**Kick-off: DIN rail feed-through terminal block**

Panel builders want a terminal block that joins one field wire to one cabinet wire. Their own staff wire the cabinet side at a bench, with a screwdriver at hand. The field side is wired on site by a fitter who holds a stiff cable in one hand and often has no tool. We plan 500,000 a year.

**Wires**
- 0.5 to 10 mm², solid, stranded or ferruled. Stiff and ferruled wires must go in without a tool.
- Any wire must come out again undamaged. The field side opens with a bare finger, under 20 N, and stays open by itself. The cabinet side may need a screwdriver, under 50 N.
- A 6 mm² wire holds against 80 N. Nothing is ever retightened.

**Electrical, to IEC 60947-7-1**
- 41 A on 6 mm² and at least 50 A on 10 mm², with a rise of at most 45 K in cabinet air of up to 40 °C.
- 720 A for one second. At most 0.78 mΩ from wire to wire.
- 800 V, 8 kV impulse, pollution degree 3: 8 mm clearance and 10 mm creepage.
- Self-extinguishing plastics. Finger-safe (IP20) in a closed row.

**Fit**
- Rails to IEC 60715, TH 35, both 7.5 and 15 deep, with lips 1 or 1.5 mm thick. The block goes on by hand from the front, and one block comes out of a row with a screwdriver.
- Our existing jumpers fix the pitch along the rail at 7.5 mm. Each block takes two of their blades, 0.8 x 2.6 mm, 5.5 mm apart across the rail.
- A 2 mm test plug must reach each side.
- At most 85 mm across the rail, and 40 mm above it with everything shut.

**Making it**
We are a connector maker with a tool room, moulding, presses, turning, die casting and automatic assembly. Suppliers cover plating, wire forming, rolled sections, rubber, printing and machining.

The designer's answer:

**What 7.5 mm of pitch leaves**

The pitch settles most of the layout. A stranded 10 mm² wire is about 4.05 mm across, so its throat is 4.6 wide. That leaves 2.9 mm for everything beside it. Wire, clamp and operating parts must lie in one plane, one behind the other across the rail.

The load cases are 41 A continuously, 720 A for a second, 80 N of pull on a wire and a finger or screwdriver on the clamps. With a 45 K rise in air at 40 °C, plastic near the contacts may sit at 85 °C for years.

**A clamp that plastic cannot loosen**

A screw clamp holds well, but it needs a tool for every wire and can settle. A spring clamp lets a stiff wire push its own way in and follows the wire as it settles.

The spring could bear on the housing, but nylon at 85 °C would creep away from it. So each spring stands with both legs in one window of the current bar. One leg rests on the rear wall, the other presses the wire on the opposite wall, and the force closes in metal.

The springs are stainless 301 strip, 0.4 x 6 mm. By beam estimate they press a 6 mm² wire with 14 to 15 N. On the button side that is 15 N x 11.5 mm / 0.16 mm³, about 1,100 MPa in the bow, against a yield of about 1,900 MPa. Friction from 15 N cannot hold 80 N. The sharp end of the leg has to bite as the wire is pulled.

**A finger on one side, a screwdriver on the other**

Two push-buttons would be shortest, but a button closes when it is let go, so the fitter would need a third hand. Two levers would serve both sides. The lever's end takes 33 mm of the length and the button's end 20, so the block would grow from 74.8 to about 88 mm, which is over the limit. One of each it is.

The lever turns 60 degrees. Its nose lifts an arm of the spring, and its toe slides along the bar and over a crest. Open, the toe stands about 0.5 mm beyond the crest and a lug rests on a sill in the housing, so no separate detent is needed. The pivot floats in a slot, so the spring's pull goes through the toe into copper and not into a plastic pin.

The button slides 3 mm and folds the other spring's leg back. A step in its shaft ends the stroke and so limits how far the spring is bent. Both parts are PBT with 30 % glass, for stiffness in thin sections.

**One piece of copper from wire to wire**

Separate clamp boxes riveted to a bar would add joints to the current path. Instead the windows are drawn out of the bar itself, with collars 0.75 mm thick.

The bar is 1.2 mm thick and 6.5 wide between the clamps, which is 7.8 mm². Beside a window the rails and collar walls leave about 6 mm², the same as the rated wire. At 720 A that is 120 A/mm², which heats copper by roughly 75 K in one second.

About 59 mm of copper at 6 mm² is 0.17 mΩ. Brass, with nearly four times the resistivity, would reach about 0.64 and leave the contacts only 0.14 of the 0.78. The bar is tinned copper.

**Jumpers in the middle**

One hole of 6.4 x 3.0 mm takes both blades. A U-shaped spring below it pushes them apart, each onto an end face of the hole, so this force closes in the bar too. The hole removes copper, so the bar's back edge is turned down beside it and brings the section back to 6.3 mm².

**Holding on to two kinds of rail**

The hook at the button end is fixed and the catch at the lever end is sprung. A separate metal foot would add a piece and bring metal nearer the live parts. The catch is therefore part of the housing: a beam on two leaves about 0.7 mm thick.

To pass the lip it moves 1.55 mm, a strain of about 3 x 0.7 x 1.55 / 8.5² = 4.5 %. That rules out glass-filled plastic, and the housing is unfilled PA6 V0. Chamfers on hook and catch wedge 1 mm lips against the sole, and level ledges lock under 1.5 mm lips. A notch at the beam's outer end takes the screwdriver.

**An open-sided housing**

A housing in two full halves would spend two outer walls of the 7.5 mm. This one has a single back wall, 0.65 mm thick behind the clamps, and the next block or an end plate covers its open side. A small side insert closes the wire pockets, so that a stray strand cannot leave them.

**How the pieces are made at 500,000 a year**

- Housing, lever, button and insert are injection moulded. The housing draws toward its open side with 0.5 degree of draft, and slides form the top openings and wire entries. Thick places are cored.
- The bar is stamped, then its collars are drawn and ironed. Both stand on the same side and taper, so the punches come free. The jumper hole is finished square, and the bar is tumbled and tinned.
- The springs are stamped and formed in progressive dies, with bends of at least four strip thicknesses. They are stress relieved, and the two clamp springs are preset by one full opening.
- The rail is a bought standard section and belongs to the cabinet.

**Order of assembly**

1. Seat the three springs in the bar, in a nest.
2. Lower the lever into the housing 15 degrees open, and turn it shut.
3. Snap the button down its shaft.
4. Push bar and springs in sideways. Ramps lead the bar under three pads, and a chamfer leads it under the lever's toe.
5. Lay on the side insert and hot-stake four pegs.
6. Work both clamps and test continuity.

**Check against the brief**

- Pitch 7.5 mm: met, the housing is 7.5 wide.
- Across the rail, 85 mm: met, 74.8.
- Above the rail, 40 mm shut: met, 32.9. The open lever stands about 49 mm above it.
- Rails: both depths fit, as the foot reaches 5.5 mm below the rail's top. Both lip thicknesses fit as drawn, but a 1.5 mm lip has only 0.05 mm to spare, so the ledges' tolerance has to be worked out. Snap-on force, removal and the life of the leaves are to be tested.
- Wires 0.5 to 10 mm²: throats and windows are 4.6 wide. The clamps should open 4.3 to 4.4 mm; to be tested. The entry bores narrow to 6 to 7 mm and have still to be checked against the insulation and ferrule collars of 10 mm² wires.
- Wires in without a tool, and out undamaged: to be tested.
- Finger under 20 N: estimated at 10 N to open and up to 14 N to close; to be tested.
- Stays open: to be tested, since 0.5 mm past the crest is a small margin. If it falls shut, the sill must be lower.
- Screwdriver under 50 N: estimated at 35 N; to be tested.
- 80 N pull: to be tested. It rests on the bite, so the tongue's angle to each wire has to be worked out first.
- No retightening: to be tested by heat cycling.
- 41 A and 50 A within 45 K: to be tested. At 50 A the bar's narrowest place carries 8.3 A/mm², more than the 10 mm² wire does.
- 720 A: the section matches the rated wire; to be tested.
- 0.78 mΩ: the copper takes 0.17; the contacts are to be tested.
- 800 V and 8 kV: the nearest wire pocket is 8.6 mm from the rail. Creepage, and the distances between neighbours, are to be measured and tested.
- Self-extinguishing: V0 grades throughout, but not shown until their listings cover the thinnest walls, about 0.6 mm.
- IP20: to be tested, and only for a row closed by an end plate, which isn't drawn yet.
- Jumpers: the hole fits both blades; contact is to be tested.
- Test plug: met, with a 2.2 mm port over each clamp spring.

The button spring is not settled. Fully open it is estimated at 2,000 MPa, above yield, which is why it is preset. The grip and life left after that must be worked out before release; if they fall short, it needs a longer bow in thicker strip. A softer spring would lose grip on the wire.

design.py (build123d, millimetres) builds the pieces and their assembly, and ends with product, the parts list, where each made piece names the folder of its shop programs. Its other words: bodies: what moves as one, the first standing still; joins: how the copies of a body hold; joints: a tree, each at 0 in the pose drawn; holds_by: the pair that keeps a setting, or hand, or load; flexible: thin and springy; stops: copies that meet at the end of a range; followers: pushed along until they touch; order: each copy with the way it comes from, and how far; show: about six seconds of the product at work; stands: false if it is held, hung or bolted down; mounted: what a wall, door or bench holds; set: formed after fitting; flexes: a piece that bends as the hinge; limbs: a latch, tab or flap that bends as part of its piece; yearly: how many are made in a year; spec: the ratings, loads, sizes and flows of such a product; turn: leaves its place by turning.

FILE: design.py
from math import copysign, cos, radians, tan

from build123d import *

# X runs across the rail, Y along it from the open side, Z up from the rail's back.
# Outlines are side views: corners (x, z) or (x, z, radius).

WIDTH = 7.5
FLOOR = 6.85  # inside of the back wall
MID = 3.7  # middle plane of both clamps
DRAFT = 0.5
LEAN = 10  # the top openings draw so far from upright, those of the lever end square to that
PLAY = 0.1
REACH = 12  # openings are drawn this far out of the piece

# Rail: IEC 60715 TH 35-7.5; chamfers of hook and catch wedge its lips, and level ledges lock under these or the 1.5 lips of TH 35-15
RAIL_W, RAIL_H, RAIL_TROUGH, RAIL_T, RAIL_L = 35, 7.5, 27, 1, 5.2
RECESS, WEDGE_Z, LEDGE_Z = RAIL_W / 2 + PLAY, RAIL_H - RAIL_T + 0.15, RAIL_H - 1.55
FOOT_GRIP = 0.3  # the catch's chamfer stands so far into the lip

# Current bar: runs of (length, turn, inner radius) from the button end
BAR_T, BAR_W, BAR_TOP, BAR_END = 1.2, 6.6, 25.9, 19.3
BAR_RUN = [(43.5, -20, 6.9), (0.65, 65, 1), (14.25, 0, 0)]  # the lever's toe climbs the first bend and passes the crest of the second
BAR_SEAT, BAR_BACK = BAR_TOP - BAR_T, FLOOR - PLAY
BAR_STEP = [(3.9, 23), (3.9, 28), (-32.4, 28), (-27.4, 23)]  # the front edge steps back between the clamps
WINDOW_FROM, WINDOW_L, WINDOW_W, WINDOW_R = 2, 9.65, 4.6, 0.5  # passes gauge A5 of IEC 60947-1 and stranded 10 mm2
COLLAR_T, COLLAR_H, COLLAR_R = 0.75, 3.6, 0.5  # ironed from the window's metal and some stock; 6 mm2 stay beside the window
COLLAR_LEAN = 23  # of the rear wall, so that both collars draw one way
CONTACT_H, CONTACT_LEAN = 4.3, 12  # the contact wall lies along the wire
APRONS, APRON_W = (7.8, 5.5), WINDOW_W - 2 * WINDOW_R  # and runs on further than each clamping edge swings
JUMPER_X = -0.6  # left of the slots' mouths, as their core draws aslant
JUMPER_PITCH, BLADE_T, BLADE_W = 5.5, 0.8, 2.6
JUMPER_HOLE = (JUMPER_PITCH + BLADE_T + PLAY, BLADE_W + 4 * PLAY, 0.2)
FLANGE_L, FLANGE_R = 8, 0.3  # the back edge is turned down, and makes up the 6 mm2 beside the jumper hole
FLANGE = [(0, -90, FLANGE_R), (1.8, 0, 0)]

# Springs: the bow's centre, the rear leg's heading, runs as for the bar, and the degrees that the bow stands wider when free
SPRING_T, SPRING_W, TONGUE_W, SLIT = 0.4, 6, 3.5, 0.5  # widths
BEND_R = 4 * SPRING_T
STUB = (0.45, 0, 0)  # the straight end that a forming slide needs
LEVER_CLAMP = dict(centre=(-39, 27.3), heading=-52, rear=[(2.8, 0, 0)], tail=[(0.3, 14, BEND_R), (4.65, -30, BEND_R), (1.5, 60, BEND_R), STUB],
                   leg=[(0, 178, 2), (5.2, 0, 0)], tongue=[(1.2, -24, BEND_R), (4.2, 0, 0)], tail_w=3.2, preload=7)
BUTTON_CLAMP = dict(centre=(7.45, 31.55), heading=COLLAR_LEAN - 90, rear=[(5.2, 0, 0)], tail=[(3.55, -55, BEND_R), STUB],
                    leg=[(0, -198, BEND_R), (2.6, 50, BEND_R), (0.8, 0, 0)], tongue=[(0, 18, BEND_R), (1.6, -36, BEND_R), (4.35, 0, 0)],
                    tail_w=2.4, preload=4)
PULL_ARM = [(0, 101, BEND_R), (6.8, -35, BEND_R), (2.2, 0, 0)]
ARM_WINDOW, ARM_EYE = 4.1, 5.8  # along the arm: end of the rear leg's window, start of the nose's eye
EYE_W, RELIEF_D = TONGUE_W + PLAY, 0.6  # the tongue is lanced out of the arm, from two relief holes
RELIEF_PITCH = EYE_W - RELIEF_D + PLAY
CROSSPIECE = (0.8, 5.4)
TAB = [(0, -80, BEND_R), STUB]
JUMPER_W, JUMPER_Z, JUMPER_PRELOAD = 4.4, 17.9, 1
JUMPER_LEG, JUMPER_TIP = [(0.3, 80, BEND_R), (2.4, 0, 0)], [(2.8, 55, BEND_R), STUB]

# Lever: outlines about its pivot, which floats in a slot of both cheeks while the toe slides on the bar; open, it is past dead centre
PIVOT, SWING = (-23.4, 34), 60
PIVOT_R, BACK_R, TOE_R = 2.1, 4.9, 1  # pivot and back are concentric, and run between the slot's two walls
TOE_LEAD = 0.4  # a chamfer leads the bar under the toe
GRIP_W, SHANK_W, KEEL_W, LEVER_WEB = 6.8, 4.9, 2.8, 1.2
PROBE_X, PROBE_D = -38.4, 2.2
SHANK = [(-23.8, 4.1), (-23.8, 5.35), (-9.8, 5.85, 100), (1, 5.6, 5),
         (5.35, 1.95, BACK_R),  # the back falls away sooner, so that it turns inside the slot
         (4.65, -2.05, 1), (2.45, -4.6, 1), (2.45, -6.1, 0.2), (3.3, -6.1, 0.1),  # this shoulder lies under the sill
         (3.55, -8.1, TOE_R), (1.4, -8.1, 0.8), (1.4, -6.5), (0.6, -6.5, 1), (-0.4, -5.2, 1), (-0.7, -3.3), (-1.2, -2.85, 0.15),  # toe, boss
         (-0.7, -2.05), (-2.3, -0.95, PIVOT_R), (-1.75, 2.15), (-9, 2.15), (-10.3, 3.4), (-13.1, 3.4, 0.4), (-13.1, 1), (-17.9, 2.3)]
KEEL = [(-12.8, 4), (-12.8, 3.45), (-12.2, 3.35, 0.4), (-12.1, -3, 0.3), (-10.95, -4.2, 0.15), (-10.5, -3.55, 0.1),  # sprung catch
        (-11.3, -2.95), (-11.1, 3.35, 0.5), (-10, 3.35, 0.5), (-9.8, 0.2, 0.5), (-3.1, 0.2, 1), (-0.9, -2.9),
        (-0.2, -4.85, 0.5), (-4.1, -7.25, 0.25), (-1.1, -7.85, 5), (2.3, -8), (2.3, -4),  # nose
        (4.55, -0.3), (5.7, 1.05, 0.1), (5.55, 1.75, 0.1), (4, 1.9), (1, 4)]  # this lug lands on the sill
GRIP = [(8, -GRIP_W / 2), (8, GRIP_W / 2), (-22.6, GRIP_W / 2, 1.2), (-23.65, 0, 7), (-22.6, -GRIP_W / 2, 1.2)]  # from above
CHEEK = [(-11.75, 6.3), (-12.9, 4.5), (-16.75, 4.3), (-18.2, 1.8), (-18.2, -9), (8, -9), (8, 6.3)]  # where the grip narrows to the shank
LEVER_CORES = [[(-20.8, 4.6, 0.1), (-17.4, 4.7, 0.25), (-18.35, 3.3, 0.2), (-20.8, 4.05, 0.1)],
               [(0.2, -3.2, 0.1), (2.5, -3.2, 0.3), (1.6, -4.3), (1.6, -5.65, 0.3), (0.5, -5.1, 0.3)],
               [(-0.7, -0.6, 0.5), (-0.2, 4.2, 0.5), (3.5, 1.4, 2), (3.3, -1.8, 0.5), (0.9, -1.8, 0.5)]]

# Push-button: about the middle of its head, along its stroke
BUTTON_AT, STROKE = (12.2, 39.35), 3
HEAD_H, BUTTON_W, STEM_L = 1.5, 5.6, 9.2
HEAD = [(-2.05, -2.8, 0.2), (2.75, -2.8, 0.2), (1.95, -1.2, 1), (1.95, 1.2, 1), (2.75, 2.8, 0.2), (-2.05, 2.8, 0.2)]  # from above
STEM = [(-0.9, -2.7, 0.2), (1.6, -2.7, 0.2), (1.6, 2.7, 0.2), (-0.9, 2.7, 0.2)]  # from above
FINGER, FINGER_W = [(-0.75, -STEM_L), (1.5, -STEM_L), (1.5, -11.6, 0.55), (0.5, -11.6, 0.55)], 3.4
BARB_X, BARB_Z, BARB_W, BARB_H = 0.25, -8.2, 1.1, 0.5
BARB_ARM, BARB_SLIT = 0.9, 1  # a slit lets the barb spring in
TOOL_SLOT, DIMPLE_D = (1.1, 0.8), 2.1

# Side insert
INSERT_T, INSERT_SKIN = MID - WINDOW_W / 2, 0.6
PEGS, PEG_HEAD = [(-35.25, 13.3), (-28.7, 18.65), (10, 20.35), (18.75, 21.15)], 1.8  # of the housing, hot-staked over the insert
PEG_D, PEG_SINK = 1.2, 0.5
INSERT = [(-38.3, 14.1, 0.4), (-29.3, 23.1, 0.5), (-23.6, 23.1), (-22.8, 23.85), (2, 23.85), (2.8, 23.1), (7.1, 23.1), (7.9, 23.85),
          (20.45, 23.85, 0.4), (20.45, 22, 2), (19.65, 18.3, 0.4), (18.4, 18.3), (18.4, 16.3, 0.9), (14.1, 16.3), (11.1, 17.15, 0.5),
          (11.15, 18.3), (9, 18.3, 0.3), (6.85, 16.15, 0.4), (2.95, 16.15, 0.4), (0.8, 18.35, 0.4), (-20.1, 18.35, 0.3),
          (-20.8, 17.65, 0.3), (-26.8, 17.65, 0.3), (-28.75, 15.8), (-28.75, 13.5, 2.4), (-32.1, 10.15, 0.8), (-33, 11.5),
          (-33.9, 10.65, 0.4), (-36.8, 12.6, 2)]
INSERT_PANEL = [(-27.1, 21.95, 0.1), (-22.55, 21.95), (-21.8, 22.7), (-5.25, 22.7, 0.2), (-5.25, 19.55, 0.2), (-20.45, 19.55),
                (-21.2, 18.85), (-25.85, 18.85, 0.1), (-25.85, 20.6)]
INSERT_DISHES = [[(12.05, 20.9, 0.4), (17.1, 20.9, 0.3), (17.9, 17, 0.5), (14.2, 17), (11.75, 17.7, 0.3)],
                 [(-33.95, 14.25, 0.3), (-30.75, 17.4, 0.3), (-29.35, 16, 1), (-29.35, 13.75, 2), (-32, 11.1, 0.4)]]

# Housing
TOP = RAIL_H + 32.9
LEFT, RIGHT = -50, 24.8
OUTLINE = [
    (LEFT, 13.7, 1.1), (LEFT, 21, 0.5), (-40.05, 38.3, 0.2), (-36.1, 38.5, 0.2), (-35.3, 39.7, 0.2), (-26.5, 39.8, 150), (-17.4, 39.25),  # lever end
    (-17, 39.85, 0.3), (-16.35, 39.55, 0.25), (-16.7, 39), (-13.5, 37.6, 0.5), (-13.5, 36.95), (-13.7, 36.75), (-13.7, 36, 0.2),  # marker seats
    (-9.05, 36, 0.2), (-9.05, 36.75), (-9.25, 36.95), (-9.25, 37.6, 0.5), (-5.95, 39.35), (-5.8, TOP, 0.3),
    (-4.9, TOP, 0.2), (-4.8, 35.35, 0.3), (-0.65, 35.35, 0.3), (-0.6, 38.2, 0.55), (0.6, 38.2, 0.55), (0.65, 35.35, 0.3),  # jumper slots
    (4.8, 35.35, 0.3), (4.85, 38.5), (5.15, 40.25, 0.2), (6, 40.2, 0.5), (6, 39.35),
    (15, 39.35, 1), (23.95, 37, 0.6), (24, 35), (RIGHT, 32.5, 0.3), (24.7, 31.85, 0.3), (23.15, 32, 0.3), (23.45, 27.4, 0.3),  # button end
    (RIGHT, 27.6, 0.4), (RIGHT, 26.6, 1), (23.4, 19, 35), (23.9, 12), (24.3, 11.8, 0.3), (24.25, 7.7, 0.4),
    (18.75, 3.65, 0.8), (15.6, 3.65, 0.8), (14.8, 5.8, 0.2), (17.1, LEDGE_Z), (RECESS, WEDGE_Z), (RECESS, 7.8, 0.2), (16.6, 7.8),  # fixed hook
    (15.6, RAIL_H), (13, RAIL_H), (-1.7, 7.85), (-1.7, 8.3), (-6.7, 8.3), (-6.7, 7.85), (-11.5, 7.85), (-13.2, RAIL_H),  # sole
    (-16.1, RAIL_H, 0.3), (-16.1, 8.8, 0.3), (-13.3, 11.9, 0.8), (-13.3, 14.75, 0.6), (-14.8, 14.75, 0.5),
    (-17.3, 11, 6), (-RECESS, RAIL_H), (-RECESS, WEDGE_Z + FOOT_GRIP), (FOOT_GRIP + PLAY - RAIL_W / 2, RAIL_H - RAIL_T - PLAY),  # inner leaf
    (-17.1, LEDGE_Z), (-15.95, LEDGE_Z, 0.1), (-17.1, 3.8, 3), (-18.5, 2, 0.6),  # catch
    (-20.4, 2.6, 2), (-23.6, 2, 2), (-49.7, 2, 0.9), (-49.95, 5.7, 0.3), (-49.2, 5.8, 0.3), (-48.3, 4.1), (-48.7, 3.7, 0.3),  # beam, tool notch
    (-48.55, 2.85, 0.4), (-47.45, 2.85, 0.45), (-47.45, 9, 12), (-46.1, 13.7, 0.5)]  # outer leaf
FOOT_WINDOW = [(-46.7, 5.2, 0.7), (-46.8, 9.5, 10), (-45, 13.7, 0.4), (-43.5, 13.7, 0.8), (-38.8, 6.85, 0.7), (-29.7, 6.85, 0.7),
               (-24.9, 13.65, 0.8), (-21.95, 13.65, 0.3), (-21.45, 7.9, 0.4), (-18.95, 6.4, 0.3), (-18.75, 7.9, 0.5), (-19.4, 11.8, 4),
               (-16.9, 14.75, 0.4), (-15.65, 14.75, 0.3), (-18, 11.15, 6), (-18.35, 5.6, 0.7), (-23.5, 5.15, 2)]
LEAF_ROOM = [(-20.2, 6.1), (-20.1, 9), (-18.55, 11.8), (-18.55, 6.1)]  # behind the stop finger
CATCH_Y = 2.3  # catch and inner leaf are narrower than the block
CATCH_RELIEF = [(-25, 1), (-25, 5.8), (-18.55, 6.2), (-18.55, 11), (-16.3, 14.6), (-14, 14.6), (-16.8, 9), (-16.8, 7), (-15, 7), (-15, 1)]
CHAMBER = [
    (-39.9, 16.2), (-36.5, 19.5, 1.4), (-41.6, 26.4, 3), (-41.6, 30.55, 2.6), (-37.25, 31.05, 0.5), (-32.85, 26.7, 0.3),  # lever spring
    (-32.3, 27.3), (-32.9, 30.2), (-31.75, 30.5), (-31.7, 32.5, 4), (-30.6, 34.6, 0.9), (-27.2, 34.6, 0.9), (-26.6, 33.2, 0.8),  # lever
    (-21.3, 33.2, 1.1), (-19.5, 26.4), (-9.6, 26.4), (-9.6, 27.15, 0.5), (-4.5, 27.15, 0.3),
    (-4.5, 26.8), (4.1, 26.8), (4.4, 27.2, 0.6),
    (6.6, 27.2), (5.3, 29.4, 1), (5.3, 33.1, 1.2), (7.3, 34.55, 2), (9.1, 34.55, 1.2), (10.85, 32.9, 1), (10.85, 31.2),  # button spring
    (12.7, 31.05), (12.35, 30.2), (12.3, 28.5), (17.2, 26.4), (19.5, 26.4), (19.5, BAR_SEAT),
    (18.1, BAR_SEAT), (18.1, 22.7), (17.6, 22.2), (18.5, 18), (18.5, 16.1, 0.9), (14.1, 16.1), (10.85, 17, 0.4), (10.85, 18),  # wire pocket
    (10.7, 21, 0.65), (9.35, 21, 0.65), (9.3, 20), (6.8, 20, 0.3), (6.8, BAR_SEAT),
    (4.2, BAR_SEAT), (4.2, 17.65, 1), (-4.8, 17.65, 1), (-4.8, BAR_SEAT),  # jumper spring
    (-23.2, BAR_SEAT), (-24, 23.75), (-26.5, 23.75, 5), (-29.3, 24.4), (-29.85, 23.85),
    (-27.65, 21.65, 0.3), (-27.65, 19.45, 0.5), (-29.9, 19.2, 0.6), (-29.9, 17.6, 1), (-28.6, 15.8), (-28.6, 13.4, 2.5),  # wire pocket
    (-32.15, 9.85, 0.9), (-34.05, 13.55), (-35.5, 14.5), (-36.6, 14.6), (-37.85, 15.85), (-38.7, 15)]
SEAT = [(-38.9, 13.65), (-29.35, 23.2), (-23.65, 23.2), (-22.85, 23.95), (-4.1, 23.95), (-4.1, 25), (18, 25), (18, 23.95), (21, 23.95),
        (21, 18.1), (10, 18.1), (8, 16.8), (-27, 16.8), (-28.7, 15.5), (-33, 11.3), (-33.9, 10.4), (-36, 10.4)]
BELLY = [(-27.75, 14.5, 0.2), (-18.2, 14.45, 0.5), (-17, 15.8, 1), (-15.4, 15.35, 0.2), (-14.4, 15.65, 1), (-9.5, 15.65, 0.5),
         (-5.1, 11.1, 0.4), (4.5, 11.1, 0.4), (8.2, 14.85, 0.8), (16.2, 12.75), (16.2, 15.3), (14, 15.3), (10.6, 16.2, 0.3), (9, 19.3, 0.3),
         (5, 19.3, 0.3), (5, 16.95, 1.2), (-5.6, 16.95, 1.2), (-5.6, 23), (-26.7, 22.4, 0.4), (-26.7, 18), (-27.9, 16.2)]
BELLY_FLOOR, END_FLOOR = 5.2, 1.8  # the wall steps forward here, for creepage
END_BAY = [(22.3, 31.9, 0.2), (22.65, 26.5, 1), (23.95, 26.45, 0.1), (22.6, 19, 35), (23.1, 11, 0.4), (16, 12.85), (16, 15.25),
           (19.3, 15.25, 1.7), (19.3, 18), (20.4, 22), (20.25, 26.95), (19.5, 27.1), (20.9, 31.7)]
FUNNEL_POCKETS = [
    [(-41.6, 34, 0.2), (-40.65, 31.1, 0.1), (-42.4, 29.4, 2.5), (-42.1, 25.9, 0.2), (-45.2, 27.5, 0.2)],
    [(-49.25, 21.15, 0.15), (-41.85, 17), (-42, 16.4), (-39.9, 15.2, 0.3), (-40.1, 14.5, 0.3), (-45, 14.5, 0.5), (-45.55, 14.1, 0.15),
     (-46.1, 14.5, 0.5), (-46.9, 14.6, 0.1), (-46.85, 16.95, 1.5), (-49.25, 16.9, 0.15)]]
POCKETS = [
    [(-40.9, 34.4, 0.15), (-32.75, 32.2, 0.1), (-32.75, 31.35, 0.1), (-33.95, 31, 0.2), (-33.25, 28.05, 0.15), (-36.9, 31.75, 0.3), (-40, 31.4, 0.1)],
    [(-17.1, 34.45, 0.5), (-13.65, 33.15, 0.5), (-13.65, 30.7, 0.5), (-17.1, 30.7, 0.5)],
    [(-16.3, 36.25, 0.1), (-14.6, 36.75, 0.2), (-14.6, 35.15, 0.7), (-8.7, 35.15), (-8, 33.75, 1.3), (-6.5, 33.75, 1), (-5.75, 34.15, 0.1),
     (-5.75, 28, 0.4), (-10, 28, 0.8), (-10.45, 27.1), (-16.9, 27.05, 0.15), (-15.8, 29.85, 0.15), (-12.9, 29.85, 0.15), (-12.9, 33.85, 0.15),
     (-16, 34.95, 0.1)],
    [(-42.45, 13.65, 0.5), (-38.9, 13.65), (-37.1, 13.9), (-34, 10.5), (-35.15, 9.3, 1.3), (-34.95, 7.65), (-38.3, 7.65, 0.3)],
    [(-32, 7.65, 0.1), (-30, 7.65, 0.3), (-25.9, 13.65, 0.5), (-27.8, 13.65, 0.5), (-28.6, 12.1, 2), (-31, 9.6, 1), (-31.9, 9.25)],
    [(-9.6, 14.45, 0.25), (-5.5, 10.3), (-6.7, 8.65), (-9.95, 8.65, 0.2), (-11.95, 11.65, 0.2)],
    [(-1.7, 8.65), (-1.7, 10.3), (3.9, 10.3, 0.2), (3.9, 8.5, 0.2)],
    [(4.7, 8.45, 0.15), (4.7, 10.3), (8.4, 13.95, 0.2), (14.6, 12.35), (14.6, 8.3)],
    [(15.4, 12.1, 0.1), (19, 11.2, 0.1), (16.6, 8.75), (15.4, 8.4, 0.1)],
    [(19.9, 10.95, 0.2), (21.8, 7.45, 0.15), (18.35, 7.45), (17.7, 8.6)],
    [(21.2, 10.6, 0.1), (23.5, 10, 0.2), (23.5, 8.1, 0.2), (22.8, 7.65, 0.15)],
    [(18.35, 6.6), (21.3, 6.6, 0.1), (18.5, 4.45, 0.3), (15.9, 4.45, 0.25), (15.9, 5.05, 0.2), (18.35, 5.2)],
    [(-12.4, 11.1, 0.25), (-11, 8.7, 0.2), (-14.3, 8.7, 0.35)]]
SCAR_ROOM = [(-12.1, 14.75, 0.1), (-10.5, 14.75, 0.3), (-12.1, 13, 0.3)]  # takes the gate's scar of the next block
SHALLOW_POCKETS = [  # (depth, outline)
    (FLOOR, [(-16.8, 39.3), (-16.45, 37.1, 0.15), (-13.7, 37.8), (-14, 39.3)]),
    (FLOOR, [(-5.85, 39.3), (-6.25, 37.1, 0.15), (-9.05, 37.8), (-8.8, 39.3)]),
    (BELLY_FLOOR, [(-9.3, 25), (-5.8, 25), (-5.8, 22), (-10.5, 22)]),
    (3, SCAR_ROOM),
    (4.5, [(-18.9, 4.5, 0.2), (-17.25, 5.2, 0.2), (-18.2, 3.2, 0.2)]),
    (1.4, [(-20.85, 13.6, 0.25), (-19.2, 13.6, 0.25), (-20.1, 11.2, 5), (-19.6, 8.4, 0.3), (-20.5, 8.4, 0.3)]),
    (1.5, [(-6.75, 7), (-6.75, 9), (-5.7, 10.25), (-1.65, 10.25), (-1.65, 7)]),
    (1.8, [(5.6, 38.35, 0.2), (8.65, 38.35, 0.2), (8.65, 35.4), (7, 35.3, 2), (5.6, 34.4)]),
    (0.25, [(-12.05, 16), (-12.05, 11.6, 1), (-14, 9), (-11.5, 9), (-11.5, 7), (14.55, 7), (14.55, 14), (8.2, 15.4)])]
BEAM_POCKETS = [[(-46.45, 2.8, 0.45), (-46.45, 4.35, 0.45), (-36.1, 4.35, 0.45), (-36.1, 2.8, 0.45)],
                [(-35.2, 2.8, 0.45), (-35.2, 4.35, 0.45), (-24.75, 4.35, 0.45), (-24.75, 2.8, 0.45)],
                [(-23.85, 2.7, 0.4), (-23.85, 4.3, 0.4), (-20.1, 4.75, 0.3), (-19.2, 3, 0.15), (-20.6, 3.35, 2)]]
BEAM_WEB = 0.9
BACK_POCKETS = [(BELLY_FLOOR + 1, BELLY),
                (END_FLOOR + 1, [(20.3, 27), (21.1, 30.3, 0.3), (22.4, 30.3, 0.3), (22.65, 26.5), (23.8, 26.4, 0.3), (22.55, 19), (23, 11.1, 0.4),
                                 (19.4, 12.1, 0.4), (20.1, 18)]),
                (1, [(-1.9, 27.6, 0.3), (0, 27.6, 0.3), (0, 32.5, 0.3), (-1.05, 32.5, 0.3)])]
RIBS = [  # (depth of the rib's edge, outline)
    (1, [(-40.65, 26.85, 1.4), (-40.35, 28.95, 1.4), (-38.3, 29.4, 1.4), (-35.25, 24.6, 0.15), (-35.6, 24.2, 0.15)]),  # bosses in the springs' bows
    (2.5, [(6.5, 32, 0.9), (7.6, 32.9, 0.9), (8.8, 32.2, 0.9), (7.8, 29.2, 0.15), (7.4, 29.2, 0.15)]),
    (1.6, [(-41.9, 27.1), (-40.75, 29.9, 2.4), (-37.9, 29.9, 2.4), (-34.7, 28.7), (-37.2, 31.3), (-40.3, 30.9), (-41.9, 29.3)]),  # hold the bows down
    (2.2, [(5, 32.3), (6.2, 34, 1.6), (8.5, 34, 2), (10.9, 32.4), (11, 33.4), (9, 34.9), (6.5, 34.6), (5, 33.3)]),
    (MID + JUMPER_W / 2 + PLAY, [(-5.1, 17.3, 1), (4.5, 17.3, 1), (4.5, 22), (-5.1, 22)]),  # seat and boss of the jumper spring
    (MID, [(JUMPER_X + x, JUMPER_Z + z, 0.9) for x, z in ((-1, 0.4), (1, 0.4), (1, 2.4), (-1, 2.4))]),
    (1.2, [(-19.5, 28.05), (-20.75, 28.05, 0.1), (-20.75, 29.2), (-19.5, 29.2)]),  # the lever's sill
    (2.2, [(-34.7, 31.05, 0.1), (-34.3, 31.4), (-33.5, 31.3), (-33.5, 30.15)]),  # the tooth that holds it shut
    (1.9, [(11.7, 28.3), (12.1, 31.3), (13, 31.3), (13, 28.3)]),  # guides the button's finger
    (0.3, [(-13.2, 31.55), (-13.2, 32.4), (-11.3, 32.4), (-11.3, 35.4), (-10.5, 35.4), (-10.5, 32.4), (-5.4, 32.4), (-5.4, 31.55)]),
    (2.2, [(-41.1, 10.3), (-36.8, 13.4), (-36.3, 12.7), (-40.6, 9.6)])]
BELLY_RIBS = [
    (1.8, [(-22.25, 14.2), (-22.25, 22.9), (-21.45, 22.9), (-21.45, 14.2)]),
    (1.8, [(-12.9, 15.3), (-12.9, 23.2), (-12.1, 23.2), (-12.1, 15.3)]),
    (1.3, [(14.2, 12.8), (14.2, 15.6), (15, 15.6), (15, 12.8)]),
    (4.4, [(-12.4, 19.5), (-9.5, 19.5), (-3.8, 13.8), (3.2, 13.8), (9.2, 19.8), (9.4, 18.9), (3.5, 13), (-4.1, 13), (-9.8, 18.7), (-12.4, 18.7)])]
BAR_PADS = [[(x - 0.4, BAR_TOP), (x + 0.4, BAR_TOP), (x + 0.7, 26.9), (x - 0.7, 26.9)] for x in (-12, JUMPER_X, 18.7)]  # hold the bar down
PAD_Y, PAD_LEAD = 1.2, 1.2  # a ramp leads the bar under them
GROOVE, GROOVE_W, GROOVE_DEPTH = [(4.85, 33.3), (7.6, 35.3), (10.35, 34.7)], 0.6, 0.4  # over the button spring
PEG_HOLES, PEG_HOLE = [(-48.45, 15.3), (-33.45, 8.6), (-39, 27.7), (-6.95, 35.5), (22.9, 33.45), (17.8, 14.3)], (1.9, 6.6)
RIGHT_MOUTH, LEFT_MOUTH = (19, 38.3, -15), (-47.7, 24.9, 60)  # wire entries: x, z, turn from upright
FUNNELS = {  # sections: depth, from, to, middle in y, width, radius
    RIGHT_MOUTH: [(-REACH, -5.8, 4.7, 3.1, 9.4, 4.4), (-0.1, -4.5, 4.5, 3.1, 9, 4.3), (0.8, -3.85, 3.7, 3.1, 7.4, 3.5),
                  (7.3, -3.25, 2.9, 3.1, 6.7, 3), (9.3, -3, 2.1, MID, WINDOW_W + PLAY, 2.3), (12.2, -2.7, 1.95, MID, WINDOW_W, 2.25)],
    LEFT_MOUTH: [(-REACH, -10.9, 4.5, MID, 6.7, 3.2), (-0.1, -6.4, 4.4, MID, 6.3, 3), (0.8, -6.05, 3.7, MID, 6.2, 2.95),
                 (7.3, -3.6, 3, MID, 6, 2.85), (8.4, -3.15, 3, MID, WINDOW_W + 2 * PLAY, 2.2), (12.4, -1.65, 3.2, MID, WINDOW_W, 2.1)]}
FUNNEL_SLOT = [(-2.1, -0.6), (-3.7, 1), (3.7, 1), (2.1, -0.6), (2.05, -7.85, 0.7), (-2.05, -7.85, 0.7)]  # where an entry opens to the side
FUNNEL_SLOT_DEPTH = 2.6
SLEEVES = [(RIGHT_MOUTH, 3.1, 4.25, 11.8), (LEFT_MOUTH, 3.1, 4.25, 11.8), ((-50.5, 22.4, 90 - LEAN), MID, 3.9, 9)]  # place, y, radius, length
CHANNEL_W = SHANK_W + 2 * PLAY
CHANNEL = [(-58, 35.2), (-17.2, 28.45), (-16.6, 31), (-16.6, 34), (-17.2, 35.5), (-17.2, 38), (-17.8, 38.15), (-17.8, 40.2), (-58, 47.8)]
GUIDE = [(-32, 34.45), (-32, 36), (-24, 36), (-23, 43), (-15, 43), (-15, 27), (-19, 27), (-19, 32)]  # here it narrows to the keel
JUMPER_SLOTS_X, JUMPER_SLOT = (-4.7, 0.8), (1.9, 5.8)  # its size at the bar
PORT_X, BEAD_D = 7.7, 0.7
BEADS = [(-5, 36.7, MID, 4.8), (0.5, 36.7, MID, 4.8), (-13.8, 36.45, 2.2, 0.9), (23.6, 27.3, 2.2, 0.9)]  # grip jumpers and markers: x, z, y, length


def at(x, z, heading=0, y=0):
    """A place in the side view, its X axis turned up by heading."""
    return Pos(x, y, z) * Rot(0, -heading, 0)


def outline(corners):
    with BuildSketch() as sketch:
        with BuildLine():
            FilletPolyline([c[:2] for c in corners], radius=[sum(c[2:]) for c in corners], close=True)
        make_face()
    return sketch.sketch


def disc(x, z, d):
    with BuildSketch() as sketch, Locations((x, z)):
        Circle(d / 2)
    return sketch.sketch


def prism(shape, y0, y1, angle=DRAFT):
    """A side view drawn from y0 to y1, narrowing on the way."""
    with BuildPart() as part:
        way = Vector(0, y1 - y0)
        extrude(Plane.XZ.offset(-y0) * (outline(shape) if isinstance(shape, list) else shape), way.length, dir=way)
        if angle:
            draft(part.faces() - part.faces().filter_by(Plane.XZ), Plane((0, y0, 0), z_dir=way), angle)
    return part.solid()


def slab(shape, width):
    """A side view drafted both ways from y = 0."""
    return prism(shape, 0, width / 2) + prism(shape, 0, -width / 2)


def follow(place, run, t):
    """Where the middle of a strip of thickness t arrives after a run."""
    for length, turn, r in run:
        arm = copysign(r + t / 2, turn)
        place = place * Pos(length, 0, arm) * Rot(0, -turn, 0) * Pos(0, 0, -arm)
    return place


def strip(place, run, t, width):
    with BuildPart() as part:
        for length, turn, r in run:
            section = Face.make_rect(width, t, Plane.YZ)
            if length:
                extrude(place * section, length)
            if turn:
                centre = place * Pos(length, 0, copysign(r + t / 2, turn))
                revolve(place * Pos(length, 0) * section, Axis(centre.position, (0, -turn, 0)), abs(turn))
            place = follow(place, [(length, turn, r)], t)
    return part.part


BAR_START = at(BAR_END, BAR_TOP - BAR_T / 2, 180, MID)
BAR_FINISH = follow(BAR_START, BAR_RUN, BAR_T) * Rot(0, 0, 180)
WINDOWS = [end * Pos(WINDOW_FROM, 0, -BAR_T / 2) * Rot(180, 0, 0) for end in (BAR_START, BAR_FINISH)]  # on the contact walls, X inward
FLANGE_PLACE = Pos(JUMPER_X, BAR_BACK - BAR_T - FLANGE_R, BAR_TOP - BAR_T / 2) * Rot(0, 0, 90)
LEVER_PLACE, BUTTON_PLACE = at(*PIVOT, 0, MID), at(*BUTTON_AT, -LEAN, MID)
LEVER_BOW, BUTTON_BOW = (at(*clamp["centre"], 0, MID) for clamp in (LEVER_CLAMP, BUTTON_CLAMP))


def funnel(mouth):
    """A wire entry: a wide bore for the insulation, a shoulder, and a throat for the bare wire."""
    with BuildPart() as part:
        for depth, x0, x1, y, width, r in FUNNELS[mouth]:
            with BuildSketch(Plane(((x0 + x1) / 2, y, -depth))):
                RectangleRounded(x1 - x0, width, r)
        loft(ruled=True)
    return at(*mouth) * part.part


def sleeve(mouth, y, r, length):
    """The wall that stays round a wire entry."""
    with BuildPart() as part:
        with BuildSketch():
            Circle(r)
            Polygon((PLAY - r, -0.5), (r - PLAY, -0.5), (r + PLAY, 0.5), (r + 2 * PLAY, 5), (-r - 2 * PLAY, 5), (-r - PLAY, 0.5), align=None)
        extrude(amount=-length)
    return at(*mouth, y) * part.part


def probe_hole(depth, r=PROBE_D / 2):
    """For a 2 mm test plug, down from the origin."""
    with BuildPart() as part:
        with BuildSketch(Plane.XZ):
            Polygon((0, -depth), (r, -depth), (r + 0.05, -0.25), (r + 0.35, 0.3), (r + 0.5, 2 * REACH), (0, 2 * REACH), align=None)
        revolve()
    return part.part


def lever_channel():
    with BuildPart() as part:
        with BuildSketch(Plane(at(-15, 33, 90 - LEAN, MID))):
            Rectangle(30, CHANNEL_W)
        extrude(amount=50, taper=-DRAFT)
        add(prism(CHANNEL, 0, WIDTH, 0), mode=Mode.INTERSECT)
        add([prism(GUIDE, MID + side * (KEEL_W / 2 + PLAY), MID + side * WIDTH, 0) for side in (1, -1)], mode=Mode.SUBTRACT)
    return part.part


def pivot_slot():
    with BuildPart() as part:
        with BuildSketch(Plane(at(*PIVOT, -LEAN, MID)).offset(-3)), Locations(((BACK_R - PIVOT_R) / 2, 0)):
            Rectangle(BACK_R + PIVOT_R + 2 * PLAY, CHANNEL_W + PLAY)
        extrude(amount=2 * REACH, taper=-DRAFT)
    return part.part


def top_openings():
    """Two jumper slots, a test port over each spring, and the button's shaft, whose step ends the stroke."""
    with BuildPart() as part:
        for x in JUMPER_SLOTS_X:
            for rise in 0, 2 * REACH:
                grow = rise * tan(radians(DRAFT))
                with BuildSketch(Plane((x - grow, MID, BAR_TOP + 0.3 + rise))):
                    Rectangle(JUMPER_SLOT[0] + 2 * grow + rise * tan(radians(LEAN)), JUMPER_SLOT[1] + 2 * grow, align=(Align.MIN, Align.CENTER))
            loft()
        add([at(PORT_X, BUTTON_AT[1], -LEAN, MID) * probe_hole(6.1), at(PROBE_X + 0.2, 32.1, -LEAN, MID) * probe_hole(2.5, 1.3)])
        for shape, depth, play in (HEAD, HEAD_H + STROKE, 0.25), (STEM, 11.5, 0.25):
            with BuildSketch(Plane(BUTTON_PLACE).offset(REACH)):
                offset(outline(shape), play)
            extrude(amount=-REACH - depth, taper=DRAFT)
        add(funnel(RIGHT_MOUTH))
    return part.part


def housing_blank():
    """All that the back half of the mould shapes."""
    with BuildPart() as part:
        add(prism(OUTLINE, 0, WIDTH))
        backs = [(0, FOOT_WINDOW), (CATCH_Y - 0.3, LEAF_ROOM), *BACK_POCKETS,
                 *[((WIDTH + BEAM_WEB) / 2, shape) for shape in BEAM_POCKETS]]
        add([prism(shape, WIDTH, y) for y, shape in backs], mode=Mode.SUBTRACT)
    return part.part


def make_housing(staked=True):
    with BuildPart() as relief:
        add(prism(CATCH_RELIEF, 0, CATCH_Y, 0))
        split(bisect_by=Plane((-24, 0, 0), z_dir=(0.45, -1, 0)))
        split(bisect_by=Plane((0, 0, 14.2), z_dir=(0, -1, -0.6)))
    sleeves = [sleeve(*row) for row in SLEEVES]
    with BuildPart() as housing:
        add(housing_blank())
        add(relief.part, mode=Mode.SUBTRACT)
        pockets = [(BELLY_FLOOR, BELLY), (INSERT_T, SEAT), *[(FLOOR, shape) for shape in (CHAMBER, *POCKETS)], *SHALLOW_POCKETS,
                   *[((WIDTH - BEAM_WEB) / 2, shape) for shape in BEAM_POCKETS]]
        add([prism(shape, 0, y) for y, shape in pockets], mode=Mode.SUBTRACT)
        pockets = [(END_FLOOR, END_BAY), *[(FLOOR, shape) for shape in FUNNEL_POCKETS]]
        add([prism(shape, 0, y) - sleeves for y, shape in pockets], mode=Mode.SUBTRACT)
        with BuildSketch(Plane.XZ):
            SlotArc(Edge.make_three_point_arc(*GROOVE), GROOVE_W)
        extrude(amount=-GROOVE_DEPTH, mode=Mode.SUBTRACT)
        for floor, ribs in (FLOOR, RIBS), (BELLY_FLOOR, BELLY_RIBS):
            add([prism(shape, floor + PLAY, y) for y, shape in ribs])
        ramp = Plane((0, PAD_Y + PAD_LEAD, BAR_TOP), z_dir=(0, 0.3, 1))
        add([prism(pad, FLOOR + PLAY, PAD_Y).split(ramp) for pad in BAR_PADS])
        stock = 0 if staked else (PEG_SINK - PLAY) * (PEG_HEAD / PEG_D) ** 2
        add([prism(disc(*peg, PEG_D), INSERT_T + PLAY, PEG_SINK - stock, 0) for peg in PEGS])
        if staked:
            add([prism(disc(*peg, PEG_HEAD), PEG_SINK, PLAY, 0) for peg in PEGS])
        add([prism(disc(*hole, PEG_HOLE[0]), END_FLOOR * (hole == PEG_HOLES[-1]), PEG_HOLE[1]) for hole in PEG_HOLES], mode=Mode.SUBTRACT)
        add([at(*mouth) * prism(FUNNEL_SLOT, 0, FUNNEL_SLOT_DEPTH) for mouth in FUNNELS], mode=Mode.SUBTRACT)
        add([lever_channel(), pivot_slot(), funnel(LEFT_MOUTH), top_openings()], mode=Mode.SUBTRACT)
        add([prism(disc(x, z, BEAD_D), y - length / 2, y + length / 2, 0) for x, z, y, length in BEADS])
    return housing.part


def collar(wall, top, below=0):
    """A clamp's window, larger all round by wall, from top down to its sloping rim and so much below."""
    front, rear = tan(radians(CONTACT_LEAN)), tan(radians(COLLAR_LEAN))
    start, end = -wall / cos(radians(CONTACT_LEAN)), WINDOW_L + wall / cos(radians(COLLAR_LEAN))
    with BuildPart() as part:
        with BuildSketch(Plane.XZ):
            Polygon(*[(start - front * z, z) for z in (top, -CONTACT_H - below)], *[(end + rear * z, z) for z in (-COLLAR_H - below, top)], align=None)
        extrude(amount=WINDOW_W / 2 + wall, both=True)
        fillet(part.edges().filter_by(lambda e: abs(e.tangent_at().Z) > 0.7), WINDOW_R + wall)
    return part.part


def window():
    """The inside of a collar, with its rounded mouth."""
    with BuildPart() as part:
        add(collar(0, 0, max(APRONS) - CONTACT_H))
        with BuildSketch(), Locations((WINDOW_L / 2, 0)):
            Rectangle(WINDOW_L + 2 * (COLLAR_R + PLAY), WINDOW_W + 2 * (COLLAR_R + PLAY))
        extrude(amount=BAR_T)
        fillet(part.faces().filter_by(Plane.XY).sort_by(Axis.Z)[0].inner_wires()[0].edges(), COLLAR_R)
    return part.part


def make_current_bar():
    with BuildPart() as bar:
        add(strip(Pos(0, BAR_BACK - BAR_W / 2 - MID) * BAR_START, BAR_RUN, BAR_T, BAR_W))
        add(FLANGE_PLACE * strip(at(0, 0), [(BAR_W, 0, 0)], BAR_T, FLANGE_L), mode=Mode.SUBTRACT)
        add(FLANGE_PLACE * strip(at(0, 0), FLANGE, BAR_T, FLANGE_L))
        add([place * collar(COLLAR_T, -BAR_T / 2) for place in WINDOWS])
        add([place * window() for place in WINDOWS], mode=Mode.SUBTRACT)
        for place, length in zip(WINDOWS, APRONS):
            add(strip(place * at(0, 0, CONTACT_LEAN - 90) * Pos(COLLAR_H, 0, -COLLAR_T / 2), [(length - COLLAR_H, 0, 0)], COLLAR_T, APRON_W))
        add(prism(BAR_STEP, 0, BAR_BACK - BAR_W + PLAY, 0), mode=Mode.SUBTRACT)
        with BuildSketch(Plane(at(JUMPER_X, BAR_TOP, 0, MID))):
            RectangleRounded(*JUMPER_HOLE)
        extrude(amount=-BAR_T, mode=Mode.SUBTRACT)
    return bar.part


def spring_places(clamp):
    """About the bow's centre: where the bow starts, where the rear leg starts, and where the tongue starts."""
    _, turn, r = clamp["leg"][0]
    rear = at(0, 0, clamp["heading"]) * Pos(0, 0, copysign(r + SPRING_T / 2, turn))
    bow = rear * at(0, 0, 180)
    return bow, rear, follow(bow, clamp["leg"], SPRING_T)


def clamp_spring(clamp):
    bow, rear, knee = spring_places(clamp)
    with BuildPart() as spring:
        add(strip(bow, clamp["leg"], SPRING_T, SPRING_W))
        add(strip(rear, clamp["rear"], SPRING_T, SPRING_W))
        add(strip(follow(rear, clamp["rear"], SPRING_T), clamp["tail"], SPRING_T, clamp["tail_w"]))
        add(strip(knee, clamp["tongue"], SPRING_T, TONGUE_W))
    return spring.part


def make_button_spring():
    return clamp_spring(BUTTON_CLAMP)


def make_lever_spring():
    knee = spring_places(LEVER_CLAMP)[2]
    bend, (length, turn, r), end = PULL_ARM
    crosspiece = follow(knee, PULL_ARM, SPRING_T)
    with BuildPart() as spring:
        add(strip(knee, PULL_ARM, SPRING_T, SPRING_W))
        add(strip(knee, [bend, (ARM_WINDOW, 0, 0)], SPRING_T, EYE_W), mode=Mode.SUBTRACT)
        eye = follow(knee, [bend, (ARM_EYE, 0, 0)], SPRING_T)
        add(strip(eye, [(length - ARM_EYE, turn, r), end], SPRING_T, EYE_W), mode=Mode.SUBTRACT)
        add(strip(crosspiece, [(CROSSPIECE[0], 0, 0)], SPRING_T, CROSSPIECE[1]))
        add(strip(crosspiece * at(0, 0, 180), TAB, SPRING_T, EYE_W - 2 * SLIT))
        Box(40, SLIT, 40, mode=Mode.SUBTRACT)  # the arm is slit, so that each side is bent by itself
        add(clamp_spring(LEVER_CLAMP))
        with Locations(knee), GridLocations(1, RELIEF_PITCH, 1, 2):
            Cylinder(RELIEF_D / 2, 2 * SPRING_T, mode=Mode.SUBTRACT)
    return spring.part


def make_jumper_spring():
    with BuildPart() as spring:
        add(strip(at(0, 0), JUMPER_LEG, SPRING_T, JUMPER_W))
        add(strip(follow(at(0, 0), JUMPER_LEG, SPRING_T), JUMPER_TIP, SPRING_T, BLADE_W))
        mirror(about=Plane.YZ)
    return spring.part


def lever_port():
    return Pos(PROBE_X - PIVOT[0], 0, 5.65) * probe_hole(5)


def make_lever():
    with BuildPart() as lever:
        extrude(outline(GRIP), REACH, both=True)
        add(slab(SHANK, GRIP_W + 1), mode=Mode.INTERSECT)
        rim = lever.edges().filter_by(lambda e: e.center().Z > 5 and abs(e.center().Y) > 0.5)
        fillet(rim.filter_by(lambda e: abs(e.center().Y) > GRIP_W / 2 - PLAY or e.center().X < GRIP[2][0] + 1), 0.3)
        add([prism(CHEEK, side * GRIP_W / 2, side * SHANK_W / 2) for side in (1, -1)], mode=Mode.SUBTRACT)
        add(slab(KEEL, KEEL_W))
        split(bisect_by=Plane((0, TOE_LEAD - SHANK_W / 2, BAR_TOP - PIVOT[1]), z_dir=(0, 1, 1)))
        add([prism(shape, side * GRIP_W / 2, side * LEVER_WEB / 2) for shape in LEVER_CORES for side in (1, -1)], mode=Mode.SUBTRACT)
        add(lever_port(), mode=Mode.SUBTRACT)
    return lever.part


def make_push_button():
    with BuildPart() as button:
        extrude(outline(HEAD), HEAD_H, both=True)
        split(bisect_by=Plane(at(0, 0, LEAN)), keep=Keep.BOTTOM)
        fillet(button.faces().sort_by(Axis.Z)[-1].edges(), 0.15)
        extrude(Pos(0, 0, -HEAD_H) * outline(STEM), HEAD_H - STEM_L, taper=DRAFT)
        add(prism(FINGER, -FINGER_W / 2, FINGER_W / 2, 0))
        y = STEM[0][1]
        with BuildSketch(Plane.YZ), Locations((y + BARB_ARM + BARB_SLIT / 2, -HEAD_H)):
            Trapezoid(BARB_SLIT + PLAY, REACH, 90 - DRAFT, align=(Align.CENTER, Align.MAX))
            fillet(vertices().group_by(Axis.Y)[-1], 0.4)
        extrude(amount=BUTTON_W, both=True, mode=Mode.SUBTRACT)
        with BuildSketch(Plane.YZ.offset(BARB_X)):
            Polygon((y + PLAY, BARB_Z), (y - BARB_H, BARB_Z), (y - BARB_H, BARB_Z - 0.15), (y + PLAY, -STEM_L), align=None)
        extrude(amount=BARB_W)
        Box(TOOL_SLOT[0], BUTTON_W, 2 * TOOL_SLOT[1], mode=Mode.SUBTRACT)
        Cone(DIMPLE_D / 2 - 0.45, DIMPLE_D / 2 + 0.45, 2 * TOOL_SLOT[1], mode=Mode.SUBTRACT)
    return button.part


def collar_room():  # in the insert's back
    return collar(MID - WINDOW_W / 2 - INSERT_SKIN, 0, 2 * PLAY)


def make_side_insert():
    with BuildPart() as insert:
        add(prism(INSERT, 0, INSERT_T))
        add(prism(INSERT_PANEL, 0, 0.45), mode=Mode.SUBTRACT)
        for place, dish in zip(WINDOWS, INSERT_DISHES):
            floor = Plane((Pos(0, 0.3 - MID) * place * Pos(0, 0, -5)).position, z_dir=Vector(0, -1) - 0.14 * Plane(place).z_dir)
            add(prism(dish, 0, INSERT_T - INSERT_SKIN).split(floor), mode=Mode.SUBTRACT)
            add(place * collar_room(), mode=Mode.SUBTRACT)
        with Locations(Plane.XZ), Locations(*PEGS):
            CounterBoreHole(PEG_D / 2 + PLAY, PEG_HEAD / 2 + PLAY, PEG_SINK)
    return insert.part


def make_rail():
    x, lip = RAIL_TROUGH / 2, RAIL_H - RAIL_T
    half = [(x, 0, 1.6), (x, lip, 0.6), (RAIL_W / 2, lip, 0), (RAIL_W / 2, RAIL_H, 0), (x - RAIL_T, RAIL_H, 1.6), (x - RAIL_T, RAIL_T, 0.6)]
    with BuildPart() as rail:
        add(prism(half + [(-x, z, r) for x, z, r in half[::-1]], -RAIL_L / 2, RAIL_L / 2, 0))
    return rail.part

if __name__ == "__main__":
    assembly = Compound(children=[
        Location() * make_housing(),  # Housing-1
        Location() * make_current_bar(),  # Current bar-1
        LEVER_BOW * make_lever_spring(),  # Lever spring-1
        BUTTON_BOW * make_button_spring(),  # Button spring-1
        at(JUMPER_X, JUMPER_Z, 0, MID) * make_jumper_spring(),  # Jumper spring-1
        LEVER_PLACE * make_lever(),  # Lever-1
        BUTTON_PLACE * make_push_button(),  # Push-button-1
        Location() * make_side_insert(),  # Side insert-1
        at(0, 0, 0, MID) * make_rail(),  # Rail-1
    ])

product = {"name": "DIN rail feed-through terminal block", "yearly": 500000,
    "pieces": {
        "Housing": {"folder": "housing", "material": "PA6 V0", "finish": "#8f9492 plastic", "set": True},
        "Current bar": {"folder": "current_bar", "material": "copper ETP", "finish": "tin"},
        # The springs are of 1.4310 +C1900 to EN 10151, stress-relieved at 350 C after forming, which tints them; they then yield at 1900 MPa.
        "Lever spring": {"folder": "lever_spring", "material": "stainless spring steel 301", "finish": "#b9825f tempered stainless steel", "flexible": True},
        "Button spring": {"folder": "button_spring", "material": "stainless spring steel 301", "finish": "#b9825f tempered stainless steel", "flexible": True},
        "Jumper spring": {"folder": "jumper_spring", "material": "stainless spring steel 301", "finish": "stainless steel", "flexible": True},
        "Lever": {"folder": "lever", "material": "PBT-GF30 V0", "finish": "#f25a14 plastic"},
        "Push-button": {"folder": "push_button", "material": "PBT-GF30 V0", "finish": "#f25a14 plastic"},
        "Side insert": {"folder": "side_insert", "material": "PA6 V0", "finish": "#8f9492 plastic"},
        "Rail": {"bought": "DIN rail TH 35-7.5", "material": "steel DC01", "finish": "zinc steel"}},
    "bodies": {"block": ["Housing-1"], "lever": ["Lever-1"], "button": ["Push-button-1"],
               "lever jaw": ["Lever spring-1"], "button jaw": ["Button spring-1"]},
    "joins": [["Housing-1", "Side insert-1", "stake"], ["Housing-1", "Rail-1", "snap"],
              # The tails only hook under the collars by the springs' preload; the housing's bosses and ribs keep them there
              ["Lever spring-1", "Current bar-1", "snap"], ["Button spring-1", "Current bar-1", "snap"],
              ["Lever-1", "Housing-1", "snap"], ["Push-button-1", "Housing-1", "snap"]],
    "joints": [
        {"name": "lift", "type": "turn-slide", "on": "block", "moves": "lever", "at": LEVER_PLACE.position, "axis": Plane(BUTTON_PLACE).z_dir,
         "about": [0, 1, 0], "range": {"turn": [0, SWING], "slide": [-0.8, 0.5]}, "holds_by": ["Lever-1", "Housing-1"]},
        {"name": "push", "type": "slide", "on": "block", "moves": "button", "at": BUTTON_PLACE.position,
         "axis": -Plane(BUTTON_PLACE).z_dir, "range": [0, STROKE]},
        {"name": "lever clamp", "type": "hinge", "on": "block", "moves": "lever jaw", "at": LEVER_BOW.position,
         "axis": [0, -1, 0], "range": [0, 26], "flexes": "Lever spring-1"},
        {"name": "button clamp", "type": "hinge", "on": "block", "moves": "button jaw", "at": BUTTON_BOW.position,
         "axis": [0, 1, 0], "range": [0, 26], "flexes": "Button spring-1"}],
    "stops": [{"joint": "lift.turn", "at": 0, "between": ["Lever-1", "Housing-1"]}, {"joint": "lift.turn", "at": SWING, "between": ["Lever-1", "Housing-1"]},
              {"joint": "push", "at": 0, "between": ["Push-button-1", "Housing-1"]},
              {"joint": "push", "at": STROKE, "between": ["Push-button-1", "Housing-1"]}],
    "followers": [{"joint": "lift.slide", "between": ["Lever-1", "Current bar-1"], "toward": -1},
                  {"joint": "lever clamp", "between": ["Lever spring-1", "Lever-1"], "toward": -1},
                  {"joint": "button clamp", "between": ["Button spring-1", "Push-button-1"], "toward": -1},
                  {"joint": "catch", "between": ["catch", "Housing-1"], "toward": -1}],
    "limbs": [{"name": "catch", "of": "Lever-1", "box": [[-12.6, -2, -5], [-10.3, 2, 2.8]], "at": (LEVER_PLACE * Pos(-11.65, 0, 2.8)).position,
               "axis": [0, 1, 0], "range": [0, 5]}],
    "order": [
        {"group": "contact", "steps": [{"put": ["Current bar-1"]},
                                       {"put": ["Lever spring-1"], "from": [-0.7, 0, 1], "travel": 15},
                                       {"put": ["Button spring-1"], "from": [-0.4, 0, 1], "travel": 15},
                                       {"put": ["Jumper spring-1"], "from": [0, 0, -1], "travel": 15}]},  # a nest holds these until they are housed
        {"group": "terminal", "steps": [{"put": ["Housing-1"]},
                                        # The lever's lug is jogged past the lip; turned shut, the toe hooks under the sill and the catch snaps in.
                                        {"put": ["Lever-1"], "turn": {"at": LEVER_PLACE.position, "axis": [0, 1, 0], "angle": 15},
                                         "path": [[0.3, 0, 1.8], [0, 0, 0.8], [-0.35, 0, 0.7], [0, 0, 15]]},
                                        {"put": ["Push-button-1"], "from": Plane(BUTTON_PLACE).z_dir, "travel": 15},
                                        {"put": ["@contact"], "from": [0, -1, 0], "travel": 10},
                                        {"put": ["Side insert-1"], "from": [0, -1, 0], "travel": 5}]},
        {"put": ["Rail-1"]},
        {"put": ["@terminal"], "turn": {"at": [16.5, MID, RAIL_H - RAIL_T / 2], "axis": [0, 1, 0], "angle": 12}, "path": [[3, 0, -0.3], [0, 0, 20]]}],
    "show": [{"move": {"lift.turn": SWING}, "seconds": 1.5}, {"move": {"push": STROKE}, "seconds": 1.5},
             {"move": {"push": 0}, "seconds": 1.5}, {"move": {"lift.turn": 0}, "seconds": 1.5}],
    "stands": False, "mounted": ["Rail-1"],
    "spec": {"size": [RIGHT - LEFT, WIDTH, TOP], "mates": [["Housing-1", "DIN foot"]], "volts": 800, "amps": 41, "hz": 50, "ka": 0.72,
             "bil_kv": 8, "watts_lost": 1.31, "grams": 17,  # the loss at most; the mass with 2 g of rail
             "ip": 20,  # only where the next block or an end plate covers the open side
             "work": [{"drive": "lift.turn", "by": "finger", "out": "lever clamp", "travel": 24},
                      {"drive": "push", "by": "hand", "out": "button clamp", "travel": 24}]}}  # with a screwdriver
